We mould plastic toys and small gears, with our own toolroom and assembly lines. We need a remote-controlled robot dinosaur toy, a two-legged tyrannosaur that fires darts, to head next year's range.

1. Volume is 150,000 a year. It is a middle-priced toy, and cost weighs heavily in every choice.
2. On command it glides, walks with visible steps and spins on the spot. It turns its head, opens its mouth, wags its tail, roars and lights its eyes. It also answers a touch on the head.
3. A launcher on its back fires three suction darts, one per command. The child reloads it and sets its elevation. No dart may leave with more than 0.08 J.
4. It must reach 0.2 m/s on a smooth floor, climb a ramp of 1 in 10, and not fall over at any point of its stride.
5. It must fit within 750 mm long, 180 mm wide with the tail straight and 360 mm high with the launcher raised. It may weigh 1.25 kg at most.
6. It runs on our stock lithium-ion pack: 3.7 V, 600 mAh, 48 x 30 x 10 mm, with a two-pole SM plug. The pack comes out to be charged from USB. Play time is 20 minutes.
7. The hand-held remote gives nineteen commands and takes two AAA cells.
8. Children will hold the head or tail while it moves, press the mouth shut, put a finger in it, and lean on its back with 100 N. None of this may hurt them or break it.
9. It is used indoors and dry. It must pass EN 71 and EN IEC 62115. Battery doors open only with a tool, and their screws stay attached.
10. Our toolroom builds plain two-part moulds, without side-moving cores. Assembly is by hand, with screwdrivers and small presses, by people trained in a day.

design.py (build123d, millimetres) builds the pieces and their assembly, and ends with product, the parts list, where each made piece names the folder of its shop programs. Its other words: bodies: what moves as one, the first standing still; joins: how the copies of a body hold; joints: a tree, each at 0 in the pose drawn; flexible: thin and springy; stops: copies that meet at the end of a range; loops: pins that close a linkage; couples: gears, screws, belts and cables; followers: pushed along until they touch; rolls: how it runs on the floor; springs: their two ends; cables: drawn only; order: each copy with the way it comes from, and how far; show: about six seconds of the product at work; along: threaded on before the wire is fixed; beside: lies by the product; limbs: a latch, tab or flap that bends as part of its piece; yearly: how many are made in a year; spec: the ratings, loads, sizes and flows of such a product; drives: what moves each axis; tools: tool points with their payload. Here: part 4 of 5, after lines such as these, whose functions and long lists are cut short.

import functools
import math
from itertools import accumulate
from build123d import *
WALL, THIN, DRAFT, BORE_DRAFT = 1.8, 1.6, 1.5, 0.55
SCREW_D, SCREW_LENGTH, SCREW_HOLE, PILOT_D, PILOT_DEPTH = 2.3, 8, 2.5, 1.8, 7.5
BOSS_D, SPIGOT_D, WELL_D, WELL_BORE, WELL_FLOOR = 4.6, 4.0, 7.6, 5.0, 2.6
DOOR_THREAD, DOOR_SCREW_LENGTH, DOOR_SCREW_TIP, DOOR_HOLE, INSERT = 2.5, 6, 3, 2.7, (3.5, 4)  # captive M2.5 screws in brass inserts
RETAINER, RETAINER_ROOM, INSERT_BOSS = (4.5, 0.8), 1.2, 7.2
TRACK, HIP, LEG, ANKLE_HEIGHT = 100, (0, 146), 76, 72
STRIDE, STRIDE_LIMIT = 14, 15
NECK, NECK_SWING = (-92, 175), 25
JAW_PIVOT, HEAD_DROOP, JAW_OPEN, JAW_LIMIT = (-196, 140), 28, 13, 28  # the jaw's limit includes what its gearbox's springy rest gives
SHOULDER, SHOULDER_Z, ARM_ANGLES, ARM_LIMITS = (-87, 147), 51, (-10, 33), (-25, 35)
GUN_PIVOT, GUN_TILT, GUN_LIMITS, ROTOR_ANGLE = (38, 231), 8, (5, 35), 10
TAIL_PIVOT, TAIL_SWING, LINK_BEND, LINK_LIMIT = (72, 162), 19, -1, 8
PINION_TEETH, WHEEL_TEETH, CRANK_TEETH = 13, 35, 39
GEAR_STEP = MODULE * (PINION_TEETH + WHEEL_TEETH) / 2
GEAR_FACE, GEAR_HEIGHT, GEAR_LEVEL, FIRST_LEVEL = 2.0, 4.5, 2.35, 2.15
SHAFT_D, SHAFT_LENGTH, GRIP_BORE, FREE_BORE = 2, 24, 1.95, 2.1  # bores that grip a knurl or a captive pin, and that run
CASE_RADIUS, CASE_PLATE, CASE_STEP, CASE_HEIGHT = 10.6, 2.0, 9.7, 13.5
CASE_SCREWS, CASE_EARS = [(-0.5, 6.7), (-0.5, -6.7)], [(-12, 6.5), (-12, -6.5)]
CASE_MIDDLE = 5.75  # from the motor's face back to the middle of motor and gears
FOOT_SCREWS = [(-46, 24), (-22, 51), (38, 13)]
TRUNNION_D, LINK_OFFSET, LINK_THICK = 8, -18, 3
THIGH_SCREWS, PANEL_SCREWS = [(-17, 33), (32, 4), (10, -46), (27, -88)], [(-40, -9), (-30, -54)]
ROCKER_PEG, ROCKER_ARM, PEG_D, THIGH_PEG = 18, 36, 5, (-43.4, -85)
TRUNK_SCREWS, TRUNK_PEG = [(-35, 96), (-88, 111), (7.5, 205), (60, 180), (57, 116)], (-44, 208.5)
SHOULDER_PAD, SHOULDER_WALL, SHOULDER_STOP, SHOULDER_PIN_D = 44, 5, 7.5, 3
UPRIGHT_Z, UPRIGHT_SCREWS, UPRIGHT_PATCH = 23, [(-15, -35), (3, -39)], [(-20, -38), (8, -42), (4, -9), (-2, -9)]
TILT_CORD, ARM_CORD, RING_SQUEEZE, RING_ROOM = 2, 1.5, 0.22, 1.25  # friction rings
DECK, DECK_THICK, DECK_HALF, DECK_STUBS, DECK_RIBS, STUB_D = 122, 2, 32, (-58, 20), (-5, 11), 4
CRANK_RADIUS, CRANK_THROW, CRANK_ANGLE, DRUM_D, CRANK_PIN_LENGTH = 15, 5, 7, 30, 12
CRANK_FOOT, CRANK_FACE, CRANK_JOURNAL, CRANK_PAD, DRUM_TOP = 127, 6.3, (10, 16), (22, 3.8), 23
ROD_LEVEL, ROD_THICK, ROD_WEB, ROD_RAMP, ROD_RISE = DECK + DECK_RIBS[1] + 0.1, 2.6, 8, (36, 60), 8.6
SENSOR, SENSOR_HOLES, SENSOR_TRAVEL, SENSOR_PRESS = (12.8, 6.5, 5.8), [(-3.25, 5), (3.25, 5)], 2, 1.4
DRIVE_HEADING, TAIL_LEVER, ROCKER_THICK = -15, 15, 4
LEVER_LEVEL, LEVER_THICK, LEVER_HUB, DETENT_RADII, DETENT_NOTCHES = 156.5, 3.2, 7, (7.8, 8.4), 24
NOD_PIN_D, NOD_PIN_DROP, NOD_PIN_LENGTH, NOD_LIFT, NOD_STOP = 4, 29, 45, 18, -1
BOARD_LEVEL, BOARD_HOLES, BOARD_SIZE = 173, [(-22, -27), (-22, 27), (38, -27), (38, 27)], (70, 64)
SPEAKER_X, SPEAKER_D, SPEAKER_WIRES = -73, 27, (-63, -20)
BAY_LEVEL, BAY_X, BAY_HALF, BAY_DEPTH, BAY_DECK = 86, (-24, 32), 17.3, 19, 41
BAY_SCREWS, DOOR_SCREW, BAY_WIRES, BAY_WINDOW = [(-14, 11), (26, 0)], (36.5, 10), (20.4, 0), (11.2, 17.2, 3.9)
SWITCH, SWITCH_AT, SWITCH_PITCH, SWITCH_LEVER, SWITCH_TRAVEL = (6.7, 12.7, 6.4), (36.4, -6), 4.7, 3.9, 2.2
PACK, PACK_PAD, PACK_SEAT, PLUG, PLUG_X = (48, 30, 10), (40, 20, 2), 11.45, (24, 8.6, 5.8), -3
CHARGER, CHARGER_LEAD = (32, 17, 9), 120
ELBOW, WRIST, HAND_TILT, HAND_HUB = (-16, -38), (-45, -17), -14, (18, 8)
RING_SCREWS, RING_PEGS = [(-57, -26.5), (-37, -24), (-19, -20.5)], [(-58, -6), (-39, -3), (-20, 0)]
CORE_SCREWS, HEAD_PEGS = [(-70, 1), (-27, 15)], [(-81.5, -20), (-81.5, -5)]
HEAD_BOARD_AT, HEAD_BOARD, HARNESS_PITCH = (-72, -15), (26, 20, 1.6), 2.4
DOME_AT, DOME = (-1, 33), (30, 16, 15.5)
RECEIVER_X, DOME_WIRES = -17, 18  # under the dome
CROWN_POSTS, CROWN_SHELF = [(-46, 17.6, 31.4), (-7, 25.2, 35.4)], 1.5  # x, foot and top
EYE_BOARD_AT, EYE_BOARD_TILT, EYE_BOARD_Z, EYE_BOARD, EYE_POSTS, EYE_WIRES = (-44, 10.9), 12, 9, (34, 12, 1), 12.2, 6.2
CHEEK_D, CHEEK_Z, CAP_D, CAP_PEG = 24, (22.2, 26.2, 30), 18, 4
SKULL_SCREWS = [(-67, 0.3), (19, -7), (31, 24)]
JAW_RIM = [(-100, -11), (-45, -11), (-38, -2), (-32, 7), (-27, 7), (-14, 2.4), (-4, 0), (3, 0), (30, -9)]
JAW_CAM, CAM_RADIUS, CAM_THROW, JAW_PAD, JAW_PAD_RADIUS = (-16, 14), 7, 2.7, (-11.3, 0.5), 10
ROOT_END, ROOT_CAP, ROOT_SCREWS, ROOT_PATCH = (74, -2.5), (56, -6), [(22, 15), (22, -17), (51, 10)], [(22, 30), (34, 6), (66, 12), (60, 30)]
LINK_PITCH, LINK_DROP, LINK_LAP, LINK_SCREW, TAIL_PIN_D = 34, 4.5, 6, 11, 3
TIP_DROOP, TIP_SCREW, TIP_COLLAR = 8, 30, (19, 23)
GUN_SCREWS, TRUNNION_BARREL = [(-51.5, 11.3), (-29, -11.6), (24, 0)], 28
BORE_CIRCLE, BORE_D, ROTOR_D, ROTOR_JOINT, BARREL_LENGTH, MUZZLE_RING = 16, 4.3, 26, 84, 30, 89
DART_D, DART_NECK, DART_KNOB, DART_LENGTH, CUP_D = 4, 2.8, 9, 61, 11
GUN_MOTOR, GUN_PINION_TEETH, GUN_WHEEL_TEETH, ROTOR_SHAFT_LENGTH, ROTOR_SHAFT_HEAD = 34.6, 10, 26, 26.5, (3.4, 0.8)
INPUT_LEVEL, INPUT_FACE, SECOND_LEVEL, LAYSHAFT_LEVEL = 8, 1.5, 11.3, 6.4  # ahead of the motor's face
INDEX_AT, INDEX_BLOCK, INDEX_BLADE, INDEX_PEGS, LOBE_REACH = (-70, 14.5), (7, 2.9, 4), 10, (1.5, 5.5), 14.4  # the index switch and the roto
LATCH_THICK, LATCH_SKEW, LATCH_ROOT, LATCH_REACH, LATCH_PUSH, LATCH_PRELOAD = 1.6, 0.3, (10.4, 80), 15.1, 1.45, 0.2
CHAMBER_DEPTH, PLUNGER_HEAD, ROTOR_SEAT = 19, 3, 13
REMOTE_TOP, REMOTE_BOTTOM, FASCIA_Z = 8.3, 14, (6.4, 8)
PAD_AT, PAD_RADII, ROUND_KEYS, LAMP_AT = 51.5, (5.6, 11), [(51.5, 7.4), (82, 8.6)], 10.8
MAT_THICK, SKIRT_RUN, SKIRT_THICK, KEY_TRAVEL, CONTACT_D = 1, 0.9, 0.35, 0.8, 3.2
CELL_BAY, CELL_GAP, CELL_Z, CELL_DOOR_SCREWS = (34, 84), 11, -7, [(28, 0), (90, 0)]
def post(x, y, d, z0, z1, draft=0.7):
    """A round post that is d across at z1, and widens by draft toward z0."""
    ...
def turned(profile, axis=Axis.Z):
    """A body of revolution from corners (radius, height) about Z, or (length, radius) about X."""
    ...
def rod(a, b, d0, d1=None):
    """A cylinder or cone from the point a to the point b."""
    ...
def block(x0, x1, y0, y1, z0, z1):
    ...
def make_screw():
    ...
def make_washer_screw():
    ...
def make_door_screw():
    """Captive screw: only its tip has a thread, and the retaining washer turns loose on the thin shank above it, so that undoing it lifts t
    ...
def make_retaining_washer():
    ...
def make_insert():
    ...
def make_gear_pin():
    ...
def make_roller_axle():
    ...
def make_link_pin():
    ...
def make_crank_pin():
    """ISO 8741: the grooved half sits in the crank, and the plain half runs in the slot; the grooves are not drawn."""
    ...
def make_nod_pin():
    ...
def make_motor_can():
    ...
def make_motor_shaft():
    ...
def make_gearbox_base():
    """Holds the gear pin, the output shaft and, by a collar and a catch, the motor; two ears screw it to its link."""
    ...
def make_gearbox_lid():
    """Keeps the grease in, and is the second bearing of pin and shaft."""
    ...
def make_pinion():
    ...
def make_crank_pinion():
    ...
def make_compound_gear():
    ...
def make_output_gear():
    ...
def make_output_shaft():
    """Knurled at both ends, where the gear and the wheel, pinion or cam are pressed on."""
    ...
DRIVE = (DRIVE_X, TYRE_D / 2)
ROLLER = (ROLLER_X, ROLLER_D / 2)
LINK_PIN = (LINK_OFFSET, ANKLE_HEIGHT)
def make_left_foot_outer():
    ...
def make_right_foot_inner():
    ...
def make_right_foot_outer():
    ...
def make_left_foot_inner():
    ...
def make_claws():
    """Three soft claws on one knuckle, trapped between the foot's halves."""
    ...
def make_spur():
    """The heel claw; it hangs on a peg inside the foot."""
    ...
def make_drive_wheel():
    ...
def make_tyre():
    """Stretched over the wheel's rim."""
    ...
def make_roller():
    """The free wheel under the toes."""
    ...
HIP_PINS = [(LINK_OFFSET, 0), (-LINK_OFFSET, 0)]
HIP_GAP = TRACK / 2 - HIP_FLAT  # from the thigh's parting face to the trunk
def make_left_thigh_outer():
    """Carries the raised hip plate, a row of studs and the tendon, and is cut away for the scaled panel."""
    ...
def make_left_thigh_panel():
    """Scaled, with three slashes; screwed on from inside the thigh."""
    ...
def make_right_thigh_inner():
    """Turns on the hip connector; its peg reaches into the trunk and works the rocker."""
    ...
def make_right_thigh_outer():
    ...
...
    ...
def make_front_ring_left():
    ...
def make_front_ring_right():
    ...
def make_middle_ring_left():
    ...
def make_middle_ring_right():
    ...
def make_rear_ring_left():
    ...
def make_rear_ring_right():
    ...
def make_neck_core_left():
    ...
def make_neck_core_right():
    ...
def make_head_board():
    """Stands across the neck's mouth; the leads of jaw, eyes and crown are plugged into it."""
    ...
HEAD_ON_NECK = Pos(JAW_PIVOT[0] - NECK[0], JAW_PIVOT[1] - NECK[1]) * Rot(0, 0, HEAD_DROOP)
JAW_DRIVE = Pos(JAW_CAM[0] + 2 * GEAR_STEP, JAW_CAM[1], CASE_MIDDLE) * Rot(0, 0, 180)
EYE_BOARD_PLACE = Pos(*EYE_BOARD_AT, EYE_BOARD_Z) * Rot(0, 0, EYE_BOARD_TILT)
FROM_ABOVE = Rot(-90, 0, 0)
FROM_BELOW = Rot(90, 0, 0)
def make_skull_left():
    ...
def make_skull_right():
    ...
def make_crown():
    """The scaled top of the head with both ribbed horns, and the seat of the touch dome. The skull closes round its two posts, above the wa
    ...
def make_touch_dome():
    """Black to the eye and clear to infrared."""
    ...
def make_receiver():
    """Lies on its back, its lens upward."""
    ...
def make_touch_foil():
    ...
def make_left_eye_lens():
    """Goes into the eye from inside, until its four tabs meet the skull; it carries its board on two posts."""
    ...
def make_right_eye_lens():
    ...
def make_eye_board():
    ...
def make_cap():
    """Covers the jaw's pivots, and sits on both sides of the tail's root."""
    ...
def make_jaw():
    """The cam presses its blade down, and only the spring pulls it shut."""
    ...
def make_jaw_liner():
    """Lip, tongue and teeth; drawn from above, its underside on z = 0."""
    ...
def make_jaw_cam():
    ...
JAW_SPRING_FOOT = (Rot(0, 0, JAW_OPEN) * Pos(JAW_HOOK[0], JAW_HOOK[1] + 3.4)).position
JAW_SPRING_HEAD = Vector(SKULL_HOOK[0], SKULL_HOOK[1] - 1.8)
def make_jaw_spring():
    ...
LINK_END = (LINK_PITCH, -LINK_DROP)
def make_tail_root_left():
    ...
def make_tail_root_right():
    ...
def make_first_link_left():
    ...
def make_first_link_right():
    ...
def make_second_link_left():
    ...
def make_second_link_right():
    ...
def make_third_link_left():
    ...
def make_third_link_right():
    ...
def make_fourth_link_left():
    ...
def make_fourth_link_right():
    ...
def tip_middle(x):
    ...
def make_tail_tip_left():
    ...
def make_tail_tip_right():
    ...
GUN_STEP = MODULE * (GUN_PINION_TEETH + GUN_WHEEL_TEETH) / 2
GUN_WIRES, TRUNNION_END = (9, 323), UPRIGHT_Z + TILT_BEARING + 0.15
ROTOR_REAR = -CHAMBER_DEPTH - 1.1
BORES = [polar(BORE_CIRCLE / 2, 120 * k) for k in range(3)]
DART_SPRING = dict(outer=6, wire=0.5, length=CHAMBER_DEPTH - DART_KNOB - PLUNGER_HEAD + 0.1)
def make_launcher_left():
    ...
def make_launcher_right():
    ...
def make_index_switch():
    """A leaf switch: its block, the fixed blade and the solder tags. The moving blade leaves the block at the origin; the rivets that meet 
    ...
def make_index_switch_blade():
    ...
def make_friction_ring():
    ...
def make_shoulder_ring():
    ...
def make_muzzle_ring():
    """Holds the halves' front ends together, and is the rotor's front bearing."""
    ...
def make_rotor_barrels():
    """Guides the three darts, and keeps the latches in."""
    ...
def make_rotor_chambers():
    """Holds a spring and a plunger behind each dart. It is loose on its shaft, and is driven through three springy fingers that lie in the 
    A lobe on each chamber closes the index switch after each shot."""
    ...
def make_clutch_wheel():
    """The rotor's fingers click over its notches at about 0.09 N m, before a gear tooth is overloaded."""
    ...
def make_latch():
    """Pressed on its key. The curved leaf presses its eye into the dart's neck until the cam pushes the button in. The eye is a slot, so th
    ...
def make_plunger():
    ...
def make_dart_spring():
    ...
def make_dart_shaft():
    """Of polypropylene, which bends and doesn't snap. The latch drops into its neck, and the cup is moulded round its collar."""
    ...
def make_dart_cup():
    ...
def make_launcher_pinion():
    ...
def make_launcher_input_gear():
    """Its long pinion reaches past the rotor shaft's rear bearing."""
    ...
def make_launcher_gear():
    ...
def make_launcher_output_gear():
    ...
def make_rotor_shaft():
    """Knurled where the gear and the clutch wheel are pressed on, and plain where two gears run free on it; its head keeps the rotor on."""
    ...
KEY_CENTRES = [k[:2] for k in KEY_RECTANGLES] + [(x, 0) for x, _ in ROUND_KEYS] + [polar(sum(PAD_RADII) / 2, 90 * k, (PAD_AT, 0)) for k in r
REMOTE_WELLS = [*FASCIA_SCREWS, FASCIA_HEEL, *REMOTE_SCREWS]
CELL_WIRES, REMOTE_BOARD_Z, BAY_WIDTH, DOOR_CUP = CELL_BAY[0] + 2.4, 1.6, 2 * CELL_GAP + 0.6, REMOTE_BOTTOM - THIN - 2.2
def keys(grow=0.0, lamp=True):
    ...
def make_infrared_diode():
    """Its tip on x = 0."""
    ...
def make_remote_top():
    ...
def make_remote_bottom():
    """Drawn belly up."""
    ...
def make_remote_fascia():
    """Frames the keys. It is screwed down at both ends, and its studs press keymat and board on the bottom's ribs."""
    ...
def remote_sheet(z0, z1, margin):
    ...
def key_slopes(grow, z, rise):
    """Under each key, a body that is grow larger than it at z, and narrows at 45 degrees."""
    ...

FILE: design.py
def make_keymat():
    """Each key stands on a thin skirt at 45 degrees, which snaps through; the pip under it is printed with carbon ink, and bridges the board's comb."""
    inner, roof = SKIRT_RUN - SKIRT_THICK * math.sqrt(2), MAT_THICK + SKIRT_RUN - 0.25
    sheet, caps, rooms = remote_sheet(0, MAT_THICK, 0.4), keys(), keys(inner, False)
    skirts, domes = key_slopes(SKIRT_RUN, MAT_THICK, SKIRT_RUN + 0.05), key_slopes(inner, MAT_THICK, roof - MAT_THICK)
    with BuildPart() as part:
        add(sheet)
        extrude(caps, amount=6.2)
        add(skirts)
        extrude(rooms, amount=MAT_THICK, mode=Mode.SUBTRACT)
        add(domes, mode=Mode.SUBTRACT)
        add([post(x, y, CONTACT_D, roof + 0.5, KEY_TRAVEL, 0) for x, y in KEY_CENTRES])
        add(post(LAMP_AT, 0, 3.2, -1, MAT_THICK - 0.4, 0) + post(LAMP_AT, 0, 1.4, -1, 1.2, 0), mode=Mode.SUBTRACT)
    return part.part


def make_remote_board():
    return remote_sheet(0, 1.6, 0.4)


def make_remote_door():
    (x0, _), (x1, _) = CELL_DOOR_SCREWS
    with BuildPart() as part:
        add([block(x0 - 4.3, x1 + 4.3, -BAY_WIDTH / 2 - 1, BAY_WIDTH / 2 + 1, 0, THIN), *(post(x, y, WELL_D, 0, -2.2, 0) for x, y in CELL_DOOR_SCREWS)])
        add([post(x, y, d, z, 3, 0) for x, y in CELL_DOOR_SCREWS for d, z in ((DOOR_HOLE, -3), (WELL_BORE, THIN - 2.2))], mode=Mode.SUBTRACT)
    return part.part


def make_cell():
    with BuildPart() as part:
        add(turned([(0, 0), (4.75, 0), (5.15, 0.5), (5.15, 42.6), (4.75, 43.1), (1.85, 43.1), (1.85, 44.3), (0, 44.3)]))
    return part.part


CONTACT_PIP, CONTACT_SPRING = 1.2, CELL_BAY[1] - CELL_BAY[0] - 44.3 - 1.2


def contact(half, pips):
    """A nickel-plated plate against the bay's end, with a pip for a cell's plus or a conical spring for its minus."""
    with BuildPart() as part:
        add(block(0, 0.4, -half, half, -4.5, 4.5))
        add([rod((0.2, y, 0), (length, y, 0), 7 if length > 2 else 4, 4 if length > 2 else 3) for y, length in pips])
    return part.part


def make_plus_contact():
    return contact(4.6, [(0, CONTACT_PIP)])


def make_minus_contact():
    return contact(4.6, [(0, CONTACT_SPRING)])


def make_bridge_contact():
    return contact(CELL_GAP / 2 + 4.6, [(-CELL_GAP / 2, CONTACT_SPRING), (CELL_GAP / 2, CONTACT_PIP)])


# ================================================================ where everything stands
LEFT, RIGHT = 1, -1
SIDES = {LEFT: "Left", RIGHT: "Right"}
HIP_SINK = HIP[1] - ANKLE_HEIGHT - LEG * math.cos(math.radians(STRIDE))
ROBOT = Pos(0, 0, -HIP_SINK) * Plane.YZ.location
PLAN = ROBOT * FROM_ABOVE
OVER = Rot(180, 0, 0)


def facing(side):
    return Rot(0, 0, 0) if side == LEFT else OVER


def screwed(frame, points, side, z=WELL_FLOOR):
    """Screws that go in from that side, their heads bearing z from the frame's plane."""
    return [frame * Pos(x, y, side * z) * facing(side) for x, y in points]


THIGH_AT = {s: ROBOT * Pos(*HIP, s * TRACK / 2) * Rot(0, 0, s * STRIDE) for s in SIDES}
FOOT_AT = {s: ROBOT * Pos(s * LEG * math.sin(math.radians(STRIDE)), HIP_SINK, s * TRACK / 2) for s in SIDES}
LINK_AT = {s: ROBOT * Pos(HIP[0] + LINK_OFFSET, HIP[1], s * TRACK / 2) * Rot(0, 0, s * STRIDE) for s in SIDES}
CONNECTOR_AT = {s: ROBOT * Pos(*HIP, s * TRACK / 2) * facing(-s) for s in SIDES}
WHEEL_AT = {s: FOOT_AT[s] * Pos(*DRIVE) * facing(s) for s in SIDES}
ARM_AT = {s: ROBOT * Pos(*SHOULDER, s * SHOULDER_Z) * Rot(0, 0, angle) for s, angle in zip(SIDES, ARM_ANGLES)}
UPRIGHT_AT = {s: ROBOT * Pos(*GUN_PIVOT, s * UPRIGHT_Z) for s in SIDES}
ROCKER_AT = PLAN * Pos(HIP[0], 0, ROCKER_LEVEL) * Rot(0, 0, -math.degrees(math.asin(ROCKER_PEG * math.sin(math.radians(STRIDE)) / ROCKER_ARM)))

DECK_AT = PLAN * Pos(0, 0, DECK)
CRANK_AT = PLAN * Pos(*CRANK, CRANK_FOOT) * Rot(0, 0, CRANK_ANGLE)
CRANK_PINION_AT = DECK_AT * Pos(*CRANK_PINION, CRANK_FOOT - DECK - 0.2) * Rot(0, 0, DRIVE_HEADING + 180 + (180 - (CRANK_ANGLE - DRIVE_HEADING) * CRANK_TEETH) / PINION_TEETH)
YOKE_AT = PLAN * Pos(NECK[0], 0, NECK[1]) * Rot(0, 0, NECK_YAW)
NECK_AT = YOKE_AT * FROM_BELOW
HEAD_BOARD_PLACE = NECK_AT * Pos(HEAD_BOARD_AT[0] + HEAD_BOARD[2], HEAD_BOARD_AT[1]) * Rot(0, -90, 0)
HEAD_AT = NECK_AT * HEAD_ON_NECK
JAW_AT = HEAD_AT * Rot(0, 0, JAW_OPEN)
CAM_TO_PAD = Vector(*JAW_PAD).rotate(Axis.Z, JAW_OPEN) - Vector(*JAW_CAM)
CAM_ANGLE = math.degrees(math.atan2(CAM_TO_PAD.Y, CAM_TO_PAD.X) - math.acos((CAM_TO_PAD.length ** 2 + CAM_THROW ** 2 - (CAM_RADIUS + JAW_PAD_RADIUS + 0.02) ** 2) / (2 * CAM_TO_PAD.length * CAM_THROW)))
CAM_AT = HEAD_AT * Pos(*JAW_CAM, -1.5) * Rot(0, 0, CAM_ANGLE)
DOME_PLACE = HEAD_AT * Pos(*DOME_AT) * FROM_ABOVE
EYE_BOARD_PLACES = [HEAD_AT * EYE_BOARD_PLACE, HEAD_AT * Pos(0, 0, -2 * EYE_BOARD_Z) * EYE_BOARD_PLACE * OVER]

ROD_AT = PLAN * Pos(*DRUM, ROD_LEVEL) * Rot(0, 0, math.degrees(math.atan2(ROD_END[1] - DRUM[1], ROD_END[0] - DRUM[0])))
TAIL_CONNECTOR_AT = PLAN * Pos(TAIL_PIVOT[0], 0, TAIL_PIVOT[1]) * Rot(0, 0, -TAIL_SWING)
TAIL_AT = list(accumulate([ROOT_END] + 4 * [LINK_END], lambda ahead, end: ahead * Pos(*end) * Rot(0, -LINK_BEND, 0), initial=TAIL_CONNECTOR_AT * FROM_BELOW))
CAPS = [frame * Pos(*at, s * z) * facing(s) for frame, at, z in ((HEAD_AT, (0, 0), CHEEK_Z[2] - 1.2), (TAIL_AT[0], ROOT_CAP, 24)) for s in SIDES]

GUN_AT = ROBOT * Pos(*GUN_PIVOT) * Rot(0, 0, -GUN_TILT)
GUN_AXIS = GUN_AT * Rot(0, -90, 0)
GUN_DRIVE = GUN_AXIS * Pos(0, 0, GUN_MOTOR) * Rot(0, 0, -90)
ROTOR_AT = GUN_AXIS * Pos(0, 0, ROTOR_JOINT) * Rot(0, 0, ROTOR_ANGLE)
GUN_GEARS = [GUN_DRIVE * Pos(GUN_STEP * (1 - k % 2), 0, SECOND_LEVEL + (k - 1) * GEAR_LEVEL if k else INPUT_LEVEL) for k in range(6)]
INDEX_PLACE = GUN_AT * Pos(*INDEX_AT)
LOADED_DARTS = [ROTOR_AT * Pos(x, y, 0.1 - DART_KNOB) for x, y in BORES]
SPARE_DARTS = [Pos(x, -150, DART_D / 2 - 0.2) * Rot(90 - math.degrees(math.atan((CUP_D - DART_D) / 2 / (DART_LENGTH - 3.1))), 0, 0) for x in (110, 126)]

BAY_AT = PLAN * Pos(0, 0, BAY_LEVEL)
SWITCH_PLACE = BAY_AT * Pos(*SWITCH_AT, WALL)
PACK_AT = BAY_AT * Pos(BAY_X[1] - THIN - 0.4 - PACK[0] / 2, 0, 0.05)
PLUG_AT = BAY_AT * Pos(PLUG_X, 0, PACK_SEAT + 0.1)
BOARD_AT = PLAN * Pos(0, 0, BOARD_LEVEL)
SPEAKER_AT = DECK_AT * Pos(SPEAKER_X, 0, -5)
SENSOR_AT = DECK_AT * SENSOR_ON_DECK
CHARGER_AT = Pos(225, 60) * Rot(0, 0, -90)

REMOTE_AT = Pos(175, 90, REMOTE_BOTTOM) * Rot(0, 0, -90)
REMOTE_DOOR_AT = REMOTE_AT * OVER * Pos(0, 0, REMOTE_BOTTOM - THIN)
CELLS = [REMOTE_AT * Pos(x, y, CELL_Z) * Rot(0, turn, 0) for x, y, turn in ((CELL_BAY[0] + CONTACT_SPRING, CELL_GAP / 2, 90), (CELL_BAY[1] - CONTACT_SPRING, -CELL_GAP / 2, -90))]

GEARBOXES = {"left wheel": WHEEL_AT[LEFT] * Pos(-2 * GEAR_STEP, 0, CASE_MIDDLE), "right wheel": WHEEL_AT[RIGHT] * Pos(-2 * GEAR_STEP, 0, CASE_MIDDLE), "crank": DECK_AT * NECK_DRIVE, "jaw cam": HEAD_AT * JAW_DRIVE}
MOTORS = [*GEARBOXES.values(), GUN_DRIVE]
STAGES = [Pos(GEAR_STEP * (1 + k % 2), 0, FIRST_LEVEL + k * GEAR_LEVEL) for k in range(4)]
TAIL_PARTS = ["Tail root", "First link", "Second link", "Third link", "Fourth link", "Tail tip"]
RING_NAMES = ["Front ring", "Middle ring", "Rear ring"]

SCREWS = {
    **{f"{name} lid": [box * Pos(x, y, CASE_STEP + 1.6) for x, y in CASE_SCREWS] for name, box in GEARBOXES.items()},
    **{f"{name} ears": screwed(box, CASE_EARS, LEFT, CASE_PLATE) if name == "crank" else screwed(box, CASE_EARS, RIGHT, 0) for name, box in GEARBOXES.items()},
    **{f"{side} foot": screwed(FOOT_AT[s], FOOT_SCREWS, -s) for s, side in SIDES.items()},
    **{f"{side} thigh": screwed(THIGH_AT[s], THIGH_SCREWS + PANEL_SCREWS, -s) for s, side in SIDES.items()},
    **{f"{side} hip": screwed(CONNECTOR_AT[s], HIP_PINS, LEFT, HIP_GAP + WALL) for s, side in SIDES.items()},
    **{f"{side} elbow": screwed(ARM_AT[s], [ELBOW], -s) for s, side in SIDES.items()},
    **{f"{side} upright": screwed(UPRIGHT_AT[s], UPRIGHT_SCREWS, -s, WALL) for s, side in SIDES.items()},
    "trunk": screwed(ROBOT, TRUNK_SCREWS, LEFT),
    "board": screwed(BOARD_AT, BOARD_HOLES, LEFT, 1.6),
    "bay": [BAY_AT * Pos(x, y, BAY_DEPTH - THIN) * OVER for x, y in BAY_SCREWS],
    "neck core": screwed(NECK_AT, CORE_SCREWS, RIGHT),
    **{ring: screwed(NECK_AT, [at], LEFT) for ring, at in zip(RING_NAMES, RING_SCREWS)},
    "skull": screwed(HEAD_AT, SKULL_SCREWS, RIGHT),
    **{part: screwed(frame, points, RIGHT) for part, frame, points in zip(TAIL_PARTS, TAIL_AT, [ROOT_SCREWS, *4 * [[(LINK_SCREW, -1)]], [(TIP_SCREW, tip_middle(TIP_SCREW))]])},
    "launcher": screwed(GUN_AT, GUN_SCREWS, LEFT),
    "remote": screwed(REMOTE_AT, REMOTE_WELLS, RIGHT),
}
DOOR_SCREWS = screwed(BAY_AT, [DOOR_SCREW], RIGHT, THIN) + screwed(REMOTE_DOOR_AT, CELL_DOOR_SCREWS, LEFT, THIN - 2.2)
WASHER_SCREWS = [*(PLAN * Pos(x, y, steps[-1][1]) for x, y, steps in PIVOT_POSTS), ROD_AT * Pos(ROD_LENGTH, 0, TAIL_PIVOT[1] + 1.7 - ROD_LEVEL),
                 *(screwed(ARM_AT[s], [(0, 0)], -s, ARM_SEAT)[0] for s in SIDES), *(screwed(GUN_AT, [(0, 0)], s, TRUNNION_END)[0] for s in SIDES),
                 *(HEAD_AT * Pos(x, foot) * FROM_BELOW for x, foot, _ in CROWN_POSTS)]

if __name__ == "__main__":
    screw, washer_screw, motor_can, motor_shaft, gear_pin, link_pin = make_screw(), make_washer_screw(), make_motor_can(), make_motor_shaft(), make_gear_pin(), make_link_pin()
    gearbox_base, gearbox_lid, motor_pinion, compound, output, output_shaft = make_gearbox_base(), make_gearbox_lid(), make_pinion(), make_compound_gear(), make_output_gear(), make_output_shaft()
    claws, spur, drive_wheel, tyre, roller, roller_axle = make_claws(), make_spur(), make_drive_wheel(), make_tyre(), make_roller(), make_roller_axle()
    hip_connector, leg_link, hand, eye_board, cap, cell = make_hip_connector(), make_leg_link(), make_hand(), make_eye_board(), make_cap(), make_cell()
    friction_ring, shoulder_ring, door_screw, retaining_washer, insert = make_friction_ring(), make_shoulder_ring(), make_door_screw(), make_retaining_washer(), make_insert()
    launcher_gear, latch, plunger, dart_spring, dart_shaft, dart_cup = make_launcher_gear(), make_latch(), make_plunger(), make_dart_spring(), make_dart_shaft(), make_dart_cup()
    assembly = Compound(children=[
        ROBOT * make_trunk_left(),  # Trunk left-1
        ROBOT * make_trunk_right(),  # Trunk right-1
        ROBOT * make_left_back_panel(),  # Left back panel-1
        ROBOT * make_right_back_panel(),  # Right back panel-1
        UPRIGHT_AT[LEFT] * make_left_upright(),  # Left upright-1
        UPRIGHT_AT[RIGHT] * make_right_upright(),  # Right upright-1
        DECK_AT * make_chassis(),  # Chassis-1
        BOARD_AT * make_main_board(),  # Main board-1
        SPEAKER_AT * make_speaker(),  # Speaker-1
        BAY_AT * make_battery_box(),  # Battery box-1
        BAY_AT * make_battery_door(),  # Battery door-1
        PACK_AT * make_battery(),  # Battery-1
        PACK_AT * Pos(0, 0, PACK[2]) * make_battery_pad(),  # Battery pad-1
        PLUG_AT * make_battery_plug(),  # Battery plug-1
        BAY_AT * Pos(*BAY_WIRES, BAY_DEPTH) * make_cable_tie(),  # Cable tie-1
        SENSOR_AT * make_centre_switch(),  # Centre switch-1
        SENSOR_AT * make_centre_switch_plunger(),  # Centre switch plunger-1
        SWITCH_PLACE * make_switch_body(),  # Power switch-1
        SWITCH_PLACE * Pos(0, SWITCH_TRAVEL / 2) * make_switch_slider(),  # Power switch slider-1
        ROCKER_AT * make_rocker(),  # Rocker-1
        CRANK_AT * make_crank(),  # Crank-1
        CRANK_AT * Pos(CRANK_RADIUS, 0, CRANK_PIN_SEAT) * make_crank_pin(),  # Crank pin-1
        CRANK_PINION_AT * make_crank_pinion(),  # Crank pinion-1
        YOKE_AT * Pos(0, 0, LEVER_LEVEL - NECK[1]) * make_neck_lever(),  # Neck lever-1
        YOKE_AT * make_neck_yoke(),  # Neck yoke-1
        PLAN * Pos(NECK[0], 0, STAY_LEVEL) * make_neck_stay(),  # Neck stay-1
        ROD_AT * make_tail_rod(),  # Tail rod-1
        TAIL_CONNECTOR_AT * make_tail_connector(),  # Tail connector-1
        *[box * gearbox_base for box in GEARBOXES.values()],  # Gearbox base
        *[box * gearbox_lid for box in GEARBOXES.values()],  # Gearbox lid
        *[place * motor_can for place in MOTORS],  # Motor
        *[place * motor_shaft for place in MOTORS],  # Motor shaft
        *[box * Pos(0, 0, FIRST_LEVEL) * motor_pinion for box in GEARBOXES.values()],  # Pinion
        *[box * Pos(GEAR_STEP, 0, -0.5) * gear_pin for box in GEARBOXES.values()],  # Gear pin
        *[box * stage * compound for box in GEARBOXES.values() for stage in STAGES[:3]],  # Compound gear
        *[box * STAGES[3] * output for box in GEARBOXES.values()],  # Output gear
        *[box * Pos(2 * GEAR_STEP, 0, CASE_HEIGHT - SHAFT_LENGTH) * output_shaft for box in GEARBOXES.values()],  # Output shaft
        *[CONNECTOR_AT[s] * hip_connector for s in SIDES],  # Hip connector
        THIGH_AT[LEFT] * make_left_thigh_outer(),  # Left thigh outer-1
        THIGH_AT[LEFT] * make_left_thigh_inner(),  # Left thigh inner-1
        THIGH_AT[LEFT] * make_left_thigh_panel(),  # Left thigh panel-1
        THIGH_AT[RIGHT] * make_right_thigh_outer(),  # Right thigh outer-1
        THIGH_AT[RIGHT] * make_right_thigh_inner(),  # Right thigh inner-1
        THIGH_AT[RIGHT] * make_right_thigh_panel(),  # Right thigh panel-1
        *[LINK_AT[s] * leg_link for s in SIDES],  # Leg link
        FOOT_AT[LEFT] * make_left_foot_outer(),  # Left foot outer-1
        FOOT_AT[LEFT] * make_left_foot_inner(),  # Left foot inner-1
        FOOT_AT[RIGHT] * make_right_foot_outer(),  # Right foot outer-1
        FOOT_AT[RIGHT] * make_right_foot_inner(),  # Right foot inner-1
        *[FOOT_AT[s] * claws for s in SIDES],  # Claws
        *[FOOT_AT[s] * spur for s in SIDES],  # Spur
        *[WHEEL_AT[s] * drive_wheel for s in SIDES],  # Drive wheel
        *[WHEEL_AT[s] * tyre for s in SIDES],  # Tyre
        *[FOOT_AT[s] * Pos(*ROLLER) * roller for s in SIDES],  # Roller
        *[place * roller_axle for place in [*(FOOT_AT[s] * Pos(*ROLLER, -9) for s in SIDES), GUN_DRIVE * Pos(GUN_STEP, 0, LAYSHAFT_LEVEL)]],  # Axle
        *[FOOT_AT[s] * Pos(*LINK_PIN, -8) * link_pin for s in SIDES],  # Link pin
        *[ROBOT * Pos(*SHOULDER, s * (SHOULDER_PAD + 0.2 - ARM_CORD * RING_ROOM / 2)) * shoulder_ring for s in SIDES],  # Shoulder ring
        ARM_AT[LEFT] * make_left_arm_outer(),  # Left arm outer-1
        ARM_AT[LEFT] * make_left_arm_inner(),  # Left arm inner-1
        ARM_AT[RIGHT] * make_right_arm_outer(),  # Right arm outer-1
        ARM_AT[RIGHT] * make_right_arm_inner(),  # Right arm inner-1
        *[ARM_AT[s] * Pos(*WRIST) * Rot(0, 0, HAND_TILT) * Rot(0, 90 - 90 * s, 0) * hand for s in SIDES],  # Hand
        NECK_AT * make_neck_core_left(),  # Neck core left-1
        NECK_AT * make_neck_core_right(),  # Neck core right-1
        NECK_AT * Pos(*NOD_PIN, -NOD_PIN_LENGTH / 2) * make_nod_pin(),  # Nod pin-1
        HEAD_BOARD_PLACE * make_head_board(),  # Head board-1
        NECK_AT * make_front_ring_left(),  # Front ring left-1
        NECK_AT * make_front_ring_right(),  # Front ring right-1
        NECK_AT * make_middle_ring_left(),  # Middle ring left-1
        NECK_AT * make_middle_ring_right(),  # Middle ring right-1
        NECK_AT * make_rear_ring_left(),  # Rear ring left-1
        NECK_AT * make_rear_ring_right(),  # Rear ring right-1
        HEAD_AT * make_skull_left(),  # Skull left-1
        HEAD_AT * make_skull_right(),  # Skull right-1
        HEAD_AT * make_crown(),  # Crown-1
        DOME_PLACE * make_touch_dome(),  # Touch dome-1
        DOME_PLACE * Pos(0, 0, DOME[1] - 3.5) * make_touch_foil(),  # Touch foil-1
        DOME_PLACE * Pos(RECEIVER_X, 0) * make_receiver(),  # Receiver-1
        HEAD_AT * make_left_eye_lens(),  # Left eye lens-1
        HEAD_AT * make_right_eye_lens(),  # Right eye lens-1
        *[place * eye_board for place in EYE_BOARD_PLACES],  # Eye board
        *[place * cap for place in CAPS],  # Cap
        CAM_AT * make_jaw_cam(),  # Jaw cam-1
        JAW_AT * make_jaw(),  # Jaw-1

        JAW_AT * Pos(0, JAW_RIM[0][1]) * FROM_ABOVE * make_jaw_liner(),  # Jaw liner-1
        HEAD_AT * Plane(JAW_SPRING_FOOT, z_dir=JAW_SPRING_HEAD - JAW_SPRING_FOOT).location * make_jaw_spring(),  # Jaw spring-1
        TAIL_AT[0] * make_tail_root_left(),  # Tail root left-1
        TAIL_AT[0] * make_tail_root_right(),  # Tail root right-1
        TAIL_AT[1] * make_first_link_left(),  # First link left-1
        TAIL_AT[1] * make_first_link_right(),  # First link right-1
        TAIL_AT[2] * make_second_link_left(),  # Second link left-1
        TAIL_AT[2] * make_second_link_right(),  # Second link right-1
        TAIL_AT[3] * make_third_link_left(),  # Third link left-1
        TAIL_AT[3] * make_third_link_right(),  # Third link right-1
        TAIL_AT[4] * make_fourth_link_left(),  # Fourth link left-1
        TAIL_AT[4] * make_fourth_link_right(),  # Fourth link right-1
        TAIL_AT[5] * make_tail_tip_left(),  # Tail tip left-1
        TAIL_AT[5] * make_tail_tip_right(),  # Tail tip right-1
        GUN_AT * make_launcher_left(),  # Launcher left-1
        GUN_AT * make_launcher_right(),  # Launcher right-1
        *[UPRIGHT_AT[s] * Pos(0, 0, s * TILT_CORD * RING_ROOM / 2) * friction_ring for s in SIDES],  # Friction ring
        GUN_AXIS * Pos(0, 0, MUZZLE_RING) * make_muzzle_ring(),  # Muzzle ring-1
        INDEX_PLACE * make_index_switch(),  # Index switch-1
        INDEX_PLACE * make_index_switch_blade(),  # Index switch blade-1
        GUN_DRIVE * Pos(0, 0, INPUT_LEVEL + INPUT_FACE - 4) * make_launcher_pinion(),  # Launcher pinion-1
        GUN_GEARS[0] * make_launcher_input_gear(),  # Launcher input gear-1
        *[place * launcher_gear for place in GUN_GEARS[1:5]],  # Launcher gear
        GUN_GEARS[5] * make_launcher_output_gear(),  # Launcher output gear-1
        ROTOR_AT * Pos(0, 0, 0.1 - ROTOR_SEAT - ROTOR_SHAFT_LENGTH) * make_rotor_shaft(),  # Rotor shaft-1
        ROTOR_AT * Pos(0, 0, ROTOR_REAR - 0.1) * make_clutch_wheel(),  # Clutch wheel-1
        ROTOR_AT * make_rotor_chambers(),  # Rotor chambers-1
        ROTOR_AT * Pos(0, 0, LATCH_THICK + 0.2) * make_rotor_barrels(),  # Rotor barrels-1
        *[ROTOR_AT * Pos(0, 0, 0.1) * Rot(0, 0, 120 * k) * latch for k in range(3)],  # Latch
        *[place * plunger for place in LOADED_DARTS],  # Plunger
        *[ROTOR_AT * Pos(x, y, -CHAMBER_DEPTH) * dart_spring for x, y in BORES],  # Dart spring
        *[place * dart_shaft for place in LOADED_DARTS + SPARE_DARTS],  # Dart shaft
        *[place * dart_cup for place in LOADED_DARTS + SPARE_DARTS],  # Dart cup
        REMOTE_AT * make_remote_top(),  # Remote top-1
        REMOTE_AT * OVER * make_remote_bottom(),  # Remote bottom-1
        REMOTE_AT * make_remote_fascia(),  # Remote fascia-1
        REMOTE_AT * Pos(0, 0, REMOTE_BOARD_Z + 1.6) * make_keymat(),  # Keymat-1
        REMOTE_AT * Pos(0, 0, REMOTE_BOARD_Z) * make_remote_board(),  # Remote board-1
        REMOTE_AT * make_infrared_diode(),  # Infrared diode-1
        REMOTE_DOOR_AT * make_remote_door(),  # Remote door-1
        *[place * cell for place in CELLS],  # Cell
        REMOTE_AT * Pos(CELL_BAY[0], -CELL_GAP / 2, CELL_Z) * make_plus_contact(),  # Plus contact-1
        REMOTE_AT * Pos(CELL_BAY[0], CELL_GAP / 2, CELL_Z) * make_minus_contact(),  # Minus contact-1
        REMOTE_AT * Pos(CELL_BAY[1], 0, CELL_Z) * Rot(0, 180, 0) * make_bridge_contact(),  # Bridge contact-1
        *[place * screw for places in SCREWS.values() for place in places],  # Screw
        *[place * washer_screw for place in WASHER_SCREWS],  # Washer screw
        *[place * door_screw for place in DOOR_SCREWS],  # Door screw
        *[place * Pos(0, 0, RETAINER[1] - THIN - RETAINER_ROOM) * retaining_washer for place in DOOR_SCREWS],  # Retaining washer
        *[place * Pos(0, 0, -THIN - RETAINER_ROOM) * insert for place in DOOR_SCREWS],  # Insert
        CHARGER_AT * make_charger(),  # Charger-1
        CHARGER_AT * Pos(CHARGER[0] + CHARGER_LEAD, 0) * make_charger_socket(),  # Charger socket-1
    ])


# ================================================================ the product
def at(frame, *point):
    return [round(v, 3) for v in (frame * Pos(*point)).position]


def way(frame, *vector):
    return [round(v, 5) for v in (frame * Pos(*vector)).position - frame.position]


def copies(name, first, count):
    return [f"{name}-{first + k}" for k in range(count)]


def halves(name):
    return [f"{name} left-1", f"{name} right-1"]


def hinge(name, on, moves, frame, axis, **more):
    return {"name": name, "type": "hinge", "on": on, "moves": moves, "at": at(frame, 0, 0, 0), "axis": axis, **more}


def put(names, direction=None, travel=40, **more):
    names = [names] if isinstance(names, str) else names
    return {"put": names, **({"from": direction, "travel": travel} if direction else {}), **more}


def drive_in(group, travel=25):
    return put(SCREW_NAMES[group], way(SCREWS[group][0], 0, 0, 1), travel)


def across(frame, side):
    return way(frame, 0, 0, side)


SCREW_NAMES = {group: copies("Screw", first, len(places)) for (group, places), first in zip(SCREWS.items(), accumulate(map(len, SCREWS.values()), initial=1))}
SIDEWAYS, UP, DOWN, FORWARD = [1, 0, 0], [0, 0, 1], [0, 0, -1], [0, -1, 0]
AIM, STEP, DART_FLIGHT = way(GUN_AXIS, 0, 0, 1), round(4 * LEG * math.sin(math.radians(STRIDE))), 120
WHITE, BLACK, DARK, GREY, NATURAL = "#f4f4f6 plastic", "#141416 plastic", "#3a3a3e plastic", "#66666b plastic", "#ece8dc plastic"
MOULDED = {
    ("ABS", WHITE): ["Trunk left", "Trunk right", "Left upright", "Right upright", "Chassis", "Neck stay", "Battery box", "Battery door",
                     *(f"{side} {limb} {half}" for side in SIDES.values() for limb in ("thigh", "foot", "arm") for half in ("outer", "inner")),
                     *(f"{part} {side}" for part in ("Skull", *RING_NAMES, *TAIL_PARTS[:-1]) for side in ("left", "right"))],
    ("ABS", DARK): ["Left back panel", "Right back panel", "Left thigh panel", "Right thigh panel"],
    ("ABS", GREY): ["Jaw", "Tail tip left", "Tail tip right", "Launcher left", "Launcher right", "Muzzle ring", "Rotor barrels", "Rotor chambers"],
    ("PP", GREY): ["Dart shaft"],
    ("ABS", "#d8d8dc plastic"): ["Neck core left", "Neck core right"],
    ("ABS", "#a6a6aa plastic"): ["Remote top", "Remote bottom", "Remote door"],
    ("ABS", BLACK): ["Cap", "Remote fascia"],
    ("PC", BLACK): ["Touch dome"],
    ("PC", "#1238c8 plastic"): ["Left eye lens", "Right eye lens"],
    ("PVC", BLACK): ["Crown", "Jaw liner"],
    ("TPE", BLACK): ["Claws", "Spur", "Hand", "Dart cup", "Tyre"],
    ("silicone", "#f0f0f0 plastic"): ["Keymat"],
    ("acetal (POM)", NATURAL): ["Gearbox base", "Gearbox lid", "Compound gear", "Output gear", "Launcher input gear", "Launcher gear", "Launcher output gear", "Crank", "Neck lever", "Neck yoke", "Tail rod",
                                "Tail connector", "Rocker", "Hip connector", "Leg link", "Drive wheel", "Roller", "Jaw cam", "Latch", "Plunger", "Clutch wheel"],
    ("PA6", NATURAL): ["Pinion", "Crank pinion", "Launcher pinion"],
}
MADE = {**MOULDED, ("cold-heading steel C10C", "steel"): ["Output shaft", "Rotor shaft"], ("spring steel", "steel"): ["Jaw spring", "Dart spring"], ("FR4", "green plastic"): ["Main board", "Head board", "Eye board", "Remote board"]}
MOTOR = "brushed DC motor size 130, 3.7 V 1 W, 12000 rpm, stalls at 3.5 mN m and 1.6 A, with knurled shaft and suppression capacitor"
SLIDE_SWITCH, DETECTOR = "slide switch SS-12D10, 3 A", "detector switch, 2 mm of travel, closes at 0.6 mm, 0.3 N"
LEAF_SWITCH, CHARGING_LEAD = "leaf switch, 1.5 mm of travel, closes at 0.5 mm, 0.2 N", "USB charging lead for one lithium-ion cell, 5 V in, 4.2 V 0.25 A out, with JST SM socket"
BOUGHT = {
    "Screw": {"bought": "TAPPING 2.3x8"},
    "Washer screw": {"bought": "washer-head tapping screw 2.3 x 8", "material": "steel", "finish": "zinc steel", "threads": [{"male": True, "d": SCREW_D, "pitch": -0.9, "from": [0, 0, 0], "to": [0, 0, -SCREW_LENGTH]}]},
    "Gear pin": {"bought": "ISO2338 2x14"}, "Axle": {"bought": "ISO2338 2x18"}, "Link pin": {"bought": "ISO2338 3x16"}, "Nod pin": {"bought": "ISO2338 4x45"}, "Cell": {"bought": "CELL AAA"},
    "Door screw": {"bought": "captive pan-head screw M2.5 x 6", "material": "steel", "finish": "zinc steel",
                   "threads": [{"male": True, "d": DOOR_THREAD, "pitch": 0.45, "from": [0, 0, DOOR_SCREW_TIP - DOOR_SCREW_LENGTH], "to": [0, 0, -DOOR_SCREW_LENGTH]}]},
    "Retaining washer": {"bought": "threaded retaining washer for a captive screw M2.5", "material": "steel", "finish": "zinc steel"}, "Insert": {"bought": "INSERT M2.5x4"},
    "Index switch": {"bought": LEAF_SWITCH, "material": "PA6", "finish": BLACK, "grams": 0.2}, "Index switch blade": {"bought": LEAF_SWITCH, "material": "phosphor bronze", "finish": "brass", "grams": 0.06},
    "Charger": {"bought": CHARGING_LEAD, "material": "ABS", "finish": BLACK, "grams": 8}, "Charger socket": {"bought": "JST SM socket, 2 poles, on the charging lead", "material": "PA6", "finish": BLACK, "grams": 0.6},
    "Friction ring": {"bought": "ORING 7x2"}, "Shoulder ring": {"bought": "ORING 6x1.5"},
    "Motor": {"bought": MOTOR, "material": "steel", "finish": "zinc steel", "grams": 16}, "Motor shaft": {"bought": MOTOR, "material": "steel", "finish": "steel", "grams": 0.9},
    "Power switch": {"bought": SLIDE_SWITCH, "material": "steel", "finish": "zinc steel", "grams": 1.2}, "Power switch slider": {"bought": SLIDE_SWITCH, "material": "PA6", "finish": BLACK, "grams": 0.2},
    "Centre switch": {"bought": DETECTOR, "material": "ABS", "finish": BLACK, "grams": 0.6}, "Centre switch plunger": {"bought": DETECTOR, "material": "acetal (POM)", "finish": NATURAL, "grams": 0.05},
    "Receiver": {"bought": "infrared receiver TSOP38238, 38 kHz, 3 V", "material": "PC", "finish": BLACK, "grams": 0.4},
    "Infrared diode": {"bought": "infrared LED TSAL4400, 3 mm, 940 nm, 0.02 W in the mean of its pulses", "material": "PC", "finish": "#56607a plastic", "grams": 0.15},
    "Battery pad": {"bought": "self-adhesive EVA foam pad 40 x 20 x 2", "material": "foam", "finish": BLACK, "grams": 0.1},
    "Cable tie": {"bought": "cable tie 2.5 mm", "material": "PA6", "finish": NATURAL, "grams": 0.1},
    "Crank pin": {"bought": "half-length grooved pin ISO 8741 3 x 12", "material": "steel", "finish": "steel", "grams": 0.7},
    "Battery": {"bought": "lithium-ion battery pack 3.7 V 600 mAh, two leads, with a protection board that reads its own thermistor", "material": "PVC", "finish": "#2fa84a plastic", "grams": 22},
    "Battery plug": {"bought": "JST SM plug and socket, 2 poles, 3 A", "material": "PA6", "finish": BLACK, "grams": 1},
    "Speaker": {"bought": "speaker 27 mm, 8 ohm 0.5 W", "material": "steel", "finish": "zinc steel", "grams": 5},
    "Touch foil": {"bought": "self-adhesive copper foil pad 24 x 11", "material": "copper", "finish": "copper", "grams": 0.2},
    **{f"{kind} contact": {"bought": f"AAA battery contact with {form}", "material": "spring steel", "finish": "nickel", "grams": 0.4}
       for kind, form in (("Plus", "pip"), ("Minus", "conical spring"), ("Bridge", "pip and conical spring"))},
}

bodies = {
    "left foot": [],
    "trunk": [*halves("Trunk"), "Left back panel-1", "Right back panel-1", "Left upright-1", "Right upright-1", "Chassis-1", "Neck stay-1", "Main board-1", "Speaker-1", "Battery box-1", "Battery door-1", "Battery-1",
              "Battery pad-1", "Battery plug-1", "Cable tie-1", "Power switch-1", "Centre switch-1", *copies("Hip connector", 1, 2), *copies("Washer screw", 1, 3), "Door screw-1", "Retaining washer-1", "Insert-1",
              *(c for group in ("trunk", "board", "bay", "Left hip", "Right hip", "Left upright", "Right upright") for c in SCREW_NAMES[group])],
    "slider": ["Power switch slider-1"],
    "feeler": ["Centre switch plunger-1"],
    "rocker": ["Rocker-1"],
    "crank": ["Crank-1", "Crank pin-1"],
    "yoke": ["Neck yoke-1", "Neck lever-1"],
    "head": [*halves("Neck core"), "Nod pin-1", "Head board-1", *(c for ring in RING_NAMES for c in (*halves(ring), *SCREW_NAMES[ring])), *halves("Skull"), "Crown-1", "Touch dome-1", "Touch foil-1", "Receiver-1",
             "Left eye lens-1", "Right eye lens-1", "Eye board-1", "Eye board-2", "Cap-1", "Cap-2", "Jaw spring-1", *copies("Washer screw", 9, 2), *SCREW_NAMES["neck core"], *SCREW_NAMES["skull"]],
    "jaw": ["Jaw-1", "Jaw liner-1"],
    "tail rod": ["Tail rod-1", "Washer screw-4"],
    **{part.lower(): [*halves(part), *SCREW_NAMES[part]] for part in TAIL_PARTS},
    "launcher": [*halves("Launcher"), "Muzzle ring-1", "Motor-5", "Axle-3", "Index switch-1", *SCREW_NAMES["launcher"], "Friction ring-1", "Friction ring-2", *copies("Washer screw", 7, 2)],
    "index": ["Index switch blade-1"],
    "rotor": ["Rotor chambers-1", "Rotor barrels-1", "Rotor shaft-1", "Clutch wheel-1", "Launcher output gear-1", *copies("Latch", 1, 3), *copies("Dart spring", 1, 3)],
    "rotor motor": ["Motor shaft-5", "Launcher pinion-1"],
}
bodies["tail root"] += ["Tail connector-1", "Cap-3", "Cap-4"]
joins = [["Left back panel-1", "Trunk left-1", "glue"], ["Right back panel-1", "Trunk right-1", "glue"], ["Speaker-1", "Chassis-1", "glue"], ["Centre switch-1", "Chassis-1", "glue"],
         ["Battery pad-1", "Battery-1", "glue"], ["Receiver-1", "Crown-1", "glue"], ["Infrared diode-1", "Remote bottom-1", "glue"],
         ["Crank pin-1", "Crank-1", "press"], ["Crank pinion-1", "Output shaft-3", "press"], ["Jaw cam-1", "Output shaft-4", "press"], ["Jaw liner-1", "Jaw-1", "glue"],
         ["Insert-1", "Battery box-1", "press"], *([insert, "Remote bottom-1", "press"] for insert in copies("Insert", 2, 2)), ["Touch dome-1", "Crown-1", "glue"], ["Touch foil-1", "Touch dome-1", "glue"],
         *([half, "Tail connector-1", "snap"] for half in halves("Tail root")),
         ["Muzzle ring-1", "Launcher left-1", "glue"], ["Muzzle ring-1", "Launcher right-1", "glue"], ["Rotor barrels-1", "Rotor chambers-1", "glue"],
         *([latch, "Rotor chambers-1", "press"] for latch in copies("Latch", 1, 3)),
         ["Launcher pinion-1", "Motor shaft-5", "press"], ["Launcher output gear-1", "Rotor shaft-1", "press"], ["Clutch wheel-1", "Rotor shaft-1", "press"],
         *([f"Cap-{k + 1}", half, "glue"] for k, half in enumerate(halves("Skull") + halves("Tail root"))),
         *([f"Dart cup-{k}", f"Dart shaft-{k}", "overmould"] for k in range(1, 6)), *([f"{kind} contact-1", "Remote bottom-1", "glue"] for kind in ("Plus", "Minus", "Bridge"))]
joints = [
    {"name": "power", "type": "slide", "on": "trunk", "moves": "slider", "at": at(SWITCH_PLACE, 0, 0, 0), "axis": way(SWITCH_PLACE, 0, -1, 0), "range": [0, SWITCH_TRAVEL]},
    {"name": "feeler", "type": "slide", "on": "trunk", "moves": "feeler", "at": at(SENSOR_AT, 0, 0, SENSOR[2] / 2), "axis": way(SENSOR_AT, 0, 1, 0), "range": [0, SENSOR_TRAVEL]},
    hinge("rocker", "trunk", "rocker", ROCKER_AT, UP, range=[(STRIDE + s * STRIDE_LIMIT) * ROCKER_PEG / ROCKER_ARM for s in (-1, 1)]),
    hinge("crank", "trunk", "crank", CRANK_AT, UP),
    hinge("neck", "trunk", "yoke", YOKE_AT, UP, range=[round(s * (NECK_SWING + 0.2) - NECK_YAW, 1) for s in (-1, 1)]),
    hinge("nod", "yoke", "head", NECK_AT, across(NECK_AT, RIGHT), range=[NOD_STOP, NOD_LIFT + 1]),
    hinge("jaw", "head", "jaw", JAW_AT, across(JAW_AT, LEFT), range=[-JAW_OPEN, JAW_LIMIT - JAW_OPEN]),
    hinge("tail rod", "crank", "tail rod", ROD_AT, UP),
    hinge("tail", "trunk", "tail root", TAIL_CONNECTOR_AT, DOWN, range=[-TAIL_SWING - 20.5, 20.5 - TAIL_SWING]),
    *(hinge(part.lower(), ahead.lower(), part.lower(), frame, DOWN, range=[-LINK_LIMIT - LINK_BEND, LINK_LIMIT - LINK_BEND]) for ahead, part, frame in zip(TAIL_PARTS, TAIL_PARTS[1:], TAIL_AT[1:])),
    hinge("tilt", "trunk", "launcher", GUN_AT, across(ROBOT, RIGHT), range=[limit - GUN_TILT for limit in GUN_LIMITS], holds_by=["Friction ring-1", "Left upright-1"]),
    hinge("rotor", "launcher", "rotor", ROTOR_AT, AIM),
    hinge("index", "launcher", "index", INDEX_PLACE, across(GUN_AT, RIGHT), range=[0, 7.8]),
]
stops = [{"joint": "nod", "at": NOD_STOP, "between": ["Neck core left-1", "Chassis-1"]},
         *({"joint": "tilt", "at": limit - GUN_TILT, "between": ["Launcher left-1", stop]} for limit, stop in zip(GUN_LIMITS, ("Trunk left-1", "Left upright-1"))),
         *({"joint": part.lower(), "at": s * LINK_LIMIT - LINK_BEND, "between": [f"{part} {side}-1", f"{ahead} {side}-1"]} for ahead, part in zip(TAIL_PARTS, TAIL_PARTS[1:]) for s, side in ((1, "right"), (-1, "left")))]
loops = [{"between": ["yoke", "crank"], "type": "slot", "at": at(PLAN, *CRANK_PIN, LEVER_LEVEL + LEVER_THICK / 2), "axis": UP, "along": way(YOKE_AT, 1, 0, 0)},
         {"between": ["tail rod", "tail root"], "at": at(PLAN, *ROD_END, TAIL_PIVOT[1]), "axis": UP}]
couples = [{"follows": "crank pinion", "drive": "crank", "ratio": -CRANK_TEETH / PINION_TEETH, "between": ["Crank pinion-1", "Crank-1"]},
           # The thighs' pegs work in the rocker's forks; this is not quite a fixed ratio
           {"follows": "rocker", "drive": "left hip", "ratio": -ROCKER_PEG / ROCKER_ARM, "between": ["Rocker-1", "Left thigh inner-1"]},
           {"follows": "right hip", "drive": "rocker", "ratio": ROCKER_ARM / ROCKER_PEG, "between": ["Right thigh inner-1", "Rocker-1"]}]
followers = [{"joint": "nod", "between": ["Nod pin-1", "Crank-1"], "toward": -1}, {"joint": "jaw", "between": ["Jaw-1", "Jaw cam-1"], "toward": -1},
             {"joint": "feeler", "between": ["Centre switch plunger-1", "Tail rod-1"], "toward": -1}, {"joint": "index", "between": ["Index switch blade-1", "Rotor chambers-1"], "toward": -1}]
springs = [{"copy": "Jaw spring-1", "from": ["jaw", at(HEAD_AT, JAW_SPRING_FOOT)], "to": ["head", at(HEAD_AT, JAW_SPRING_HEAD)]}]
order = []

for n, (s, side) in enumerate(SIDES.items(), 1):
    low, stride = side.lower(), [-STRIDE_LIMIT - s * STRIDE, STRIDE_LIMIT - s * STRIDE]
    bodies |= {f"{low} thigh": [f"{side} thigh {part}-1" for part in ("outer", "inner", "panel")] + SCREW_NAMES[f"{side} thigh"],
               f"{low} foot": [f"{side} foot outer-1", f"{side} foot inner-1", f"Claws-{n}", f"Spur-{n}", f"Axle-{n}", f"Link pin-{n}", *SCREW_NAMES[f"{side} foot"]],
               f"{low} link": [f"Leg link-{n}"], f"{low} roller": [f"Roller-{n}"],
               f"{low} arm": [f"{side} arm outer-1", f"{side} arm inner-1", f"Hand-{n}", f"Shoulder ring-{n}", f"Washer screw-{4 + n}", *SCREW_NAMES[f"{side} elbow"]]}
    joins += [[f"Drive wheel-{n}", f"Output shaft-{n}", "press"], [f"Tyre-{n}", f"Drive wheel-{n}", "press"], [f"{side} eye lens-1", f"Skull {low}-1", "glue"], [f"Eye board-{n}", f"{side} eye lens-1", "glue"]]
    joints += [hinge(f"{low} hip", *("trunk", f"{low} thigh")[::-s], THIGH_AT[s], across(ROBOT, -s), range=stride),
               hinge(f"{low} link", "trunk", f"{low} link", LINK_AT[s], SIDEWAYS, range=stride),
               hinge(f"{low} ankle", *(f"{low} thigh", f"{low} foot")[::-s], FOOT_AT[s] * Pos(0, ANKLE_HEIGHT), across(ROBOT, s), range=stride),
               hinge(f"{low} roller", f"{low} foot", f"{low} roller", FOOT_AT[s] * Pos(*ROLLER), SIDEWAYS),
               hinge(f"{low} shoulder", "trunk", f"{low} arm", ARM_AT[s], SIDEWAYS, range=[limit - ARM_ANGLES[n - 1] for limit in ARM_LIMITS], holds_by=[f"Shoulder ring-{n}", f"Trunk {low}-1"])]
    stops += [*({"joint": f"{low} hip", "at": end, "between": [f"{side} thigh inner-1", f"Hip connector-{n}"]} for end in stride),
              *({"joint": f"{low} shoulder", "at": limit - ARM_ANGLES[n - 1], "between": [f"{side} arm inner-1", f"Trunk {low}-1"]} for limit in ARM_LIMITS)]
    loops += [{"between": [f"{low} link", f"{low} foot"], "at": at(FOOT_AT[s], *LINK_PIN, 0), "axis": SIDEWAYS}]

OUTPUTS = {"left wheel": ("left foot", "left wheel", SIDEWAYS, ["Drive wheel-1", "Tyre-1"]), "right wheel": ("right foot", "right wheel", SIDEWAYS, ["Drive wheel-2", "Tyre-2"]),
           "crank": ("trunk", "crank pinion", UP, ["Crank pinion-1"]), "jaw cam": ("head", "jaw cam", across(HEAD_AT, LEFT), ["Jaw cam-1"])}
for n, (name, box) in enumerate(GEARBOXES.items(), 1):
    host, output, axis, carried = OUTPUTS[name]
    gears, front, back = copies("Compound gear", 3 * n - 2, 3), way(box, 0, 0, 1), way(box, 0, 0, -1)
    train = [(f"{name} motor", f"Pinion-{n}", box), *((f"{name} gear {k + 1}", gears[k], box * STAGES[k]) for k in range(3)), (output, f"Output gear-{n}", box * STAGES[3])]
    bodies[host] += [f"Gearbox base-{n}", f"Gearbox lid-{n}", f"Motor-{n}", f"Gear pin-{n}", *SCREW_NAMES[f"{name} lid"], *SCREW_NAMES[f"{name} ears"]]
    bodies |= {body: [copy] for body, copy, _ in train}
    bodies[f"{name} motor"] += [f"Motor shaft-{n}"]
    bodies[output] += [f"Output shaft-{n}", *carried]
    joins += [[f"Motor-{n}", f"Gearbox base-{n}", "snap"], [f"Gear pin-{n}", f"Gearbox base-{n}", "press"], [f"Pinion-{n}", f"Motor shaft-{n}", "press"], [f"Output gear-{n}", f"Output shaft-{n}", "press"]]
    joints += [hinge(body, host, body, frame, axis) for body, _, frame in train]
    couples += [{"follows": a[0], "drive": b[0], "ratio": -WHEEL_TEETH / PINION_TEETH, "between": [a[1], b[1]]} for a, b in zip(train, train[1:])][::-1]
    order += [{"group": f"{name} gearbox", "steps": [
        put(f"Gearbox base-{n}"), put([f"Motor-{n}", f"Motor shaft-{n}"], back), put(f"Pinion-{n}", front), put(f"Gear pin-{n}", front), put(gears[0], front), put(f"Output shaft-{n}", back),
        put(gears[1], front), put(gears[2], front), put(f"Output gear-{n}", front), put(f"Gearbox lid-{n}", front), drive_in(f"{name} lid"),
        *(put(copy, back) for copy in carried if name != "crank" and "Tyre" not in copy), *(put(copy, back, 12) for copy in carried if name == "crank" or "Tyre" in copy)]}]

train = [("rotor motor", "Launcher pinion-1", GUN_DRIVE), ("rotor gear 1", "Launcher input gear-1", GUN_GEARS[0]),
         *((f"rotor gear {k + 1}", f"Launcher gear-{k}", GUN_GEARS[k]) for k in range(1, 5)), ("rotor", "Launcher output gear-1", ROTOR_AT)]
bodies |= {body: [copy] for body, copy, _ in train[1:-1]}
joints += [hinge(body, "launcher", body, frame, AIM) for body, _, frame in train[:-1]]
couples += [{"follows": a[0], "drive": b[0], "ratio": -GUN_WHEEL_TEETH / GUN_PINION_TEETH, "between": [a[1], b[1]]} for a, b in zip(train, train[1:])][::-1]
for k, place in enumerate(LOADED_DARTS, 1):
    bodies |= {f"dart {k}": [f"Dart shaft-{k}", f"Dart cup-{k}"], f"plunger {k}": [f"Plunger-{k}"]}
    joints += [{"name": f"dart {k}", "type": "slide", "on": "rotor", "moves": f"dart {k}", "at": at(place, 0, 0, 0), "axis": AIM, "range": [0, DART_FLIGHT], "comes_out": True, "holds_by": [f"Latch-{k}", f"Dart shaft-{k}"],
                "after": {"rotor": (180 - ROTOR_ANGLE - 120 * (k - 1)) % 360}},
               {"name": f"plunger {k}", "type": "slide", "on": "rotor", "moves": f"plunger {k}", "at": at(place, 0, 0, 0), "axis": AIM, "range": [0, DART_KNOB]}]
    followers += [{"joint": f"plunger {k}", "between": [f"Plunger-{k}", f"Dart shaft-{k}"], "toward": 1}, {"joint": f"latch {k}", "between": [f"latch {k}", "Launcher right-1"], "toward": -1}]
    springs += [{"copy": f"Dart spring-{k}", "from": ["rotor", at(place, 0, 0, -PLUNGER_HEAD - DART_SPRING["length"])], "to": [f"plunger {k}", at(place, 0, 0, -PLUNGER_HEAD)]}]

for n, (s, side) in enumerate(SIDES.items(), 1):
    low, outside, inside = side.lower(), across(ROBOT, s), across(ROBOT, -s)
    order += [
        {"group": f"{low} foot", "steps": [put(f"{side} foot outer-1"), put(f"@{low} wheel gearbox", inside, 50), drive_in(f"{low} wheel ears", 40), put([f"Axle-{n}", f"Link pin-{n}"], inside),
                                           put([f"Roller-{n}", f"Leg link-{n}"], inside), put([f"Claws-{n}", f"Spur-{n}"], inside), put(f"{side} foot inner-1", inside), drive_in(f"{side} foot", 35)]},
        {"group": f"{low} leg", "steps": [put(f"{side} thigh inner-1"), put(f"@{low} foot", outside, 60), put(f"Hip connector-{n}", outside), put(f"{side} thigh outer-1", outside),
                                          put(f"{side} thigh panel-1", outside), drive_in(f"{side} thigh", 35)]},
        {"group": f"{low} arm", "steps": [put(f"{side} arm outer-1"), put(f"Hand-{n}", inside), put(f"{side} arm inner-1", inside), drive_in(f"{side} elbow"), put(f"Shoulder ring-{n}", inside, 10)]},
    ]
TO_LEFT, TO_RIGHT, CROWN_UP = across(NECK_AT, LEFT), across(NECK_AT, RIGHT), way(HEAD_AT, 0, 1, 0)
SEAM_SLOPE = 0.01  # crown and skull slide together along the draft of their seam
order += [
    {"group": "jaw", "steps": [put("Jaw-1"), put("Jaw liner-1", way(JAW_AT, 0, 1, 0), 15)]},
    {"group": "left skull", "steps": [put("Skull left-1"), put("Left eye lens-1", TO_RIGHT), put("Eye board-1", TO_RIGHT), put("@jaw cam gearbox", TO_RIGHT, 60), drive_in("jaw cam ears", 40), put("@jaw", TO_RIGHT, 60), put("Jaw spring-1", TO_RIGHT)]},
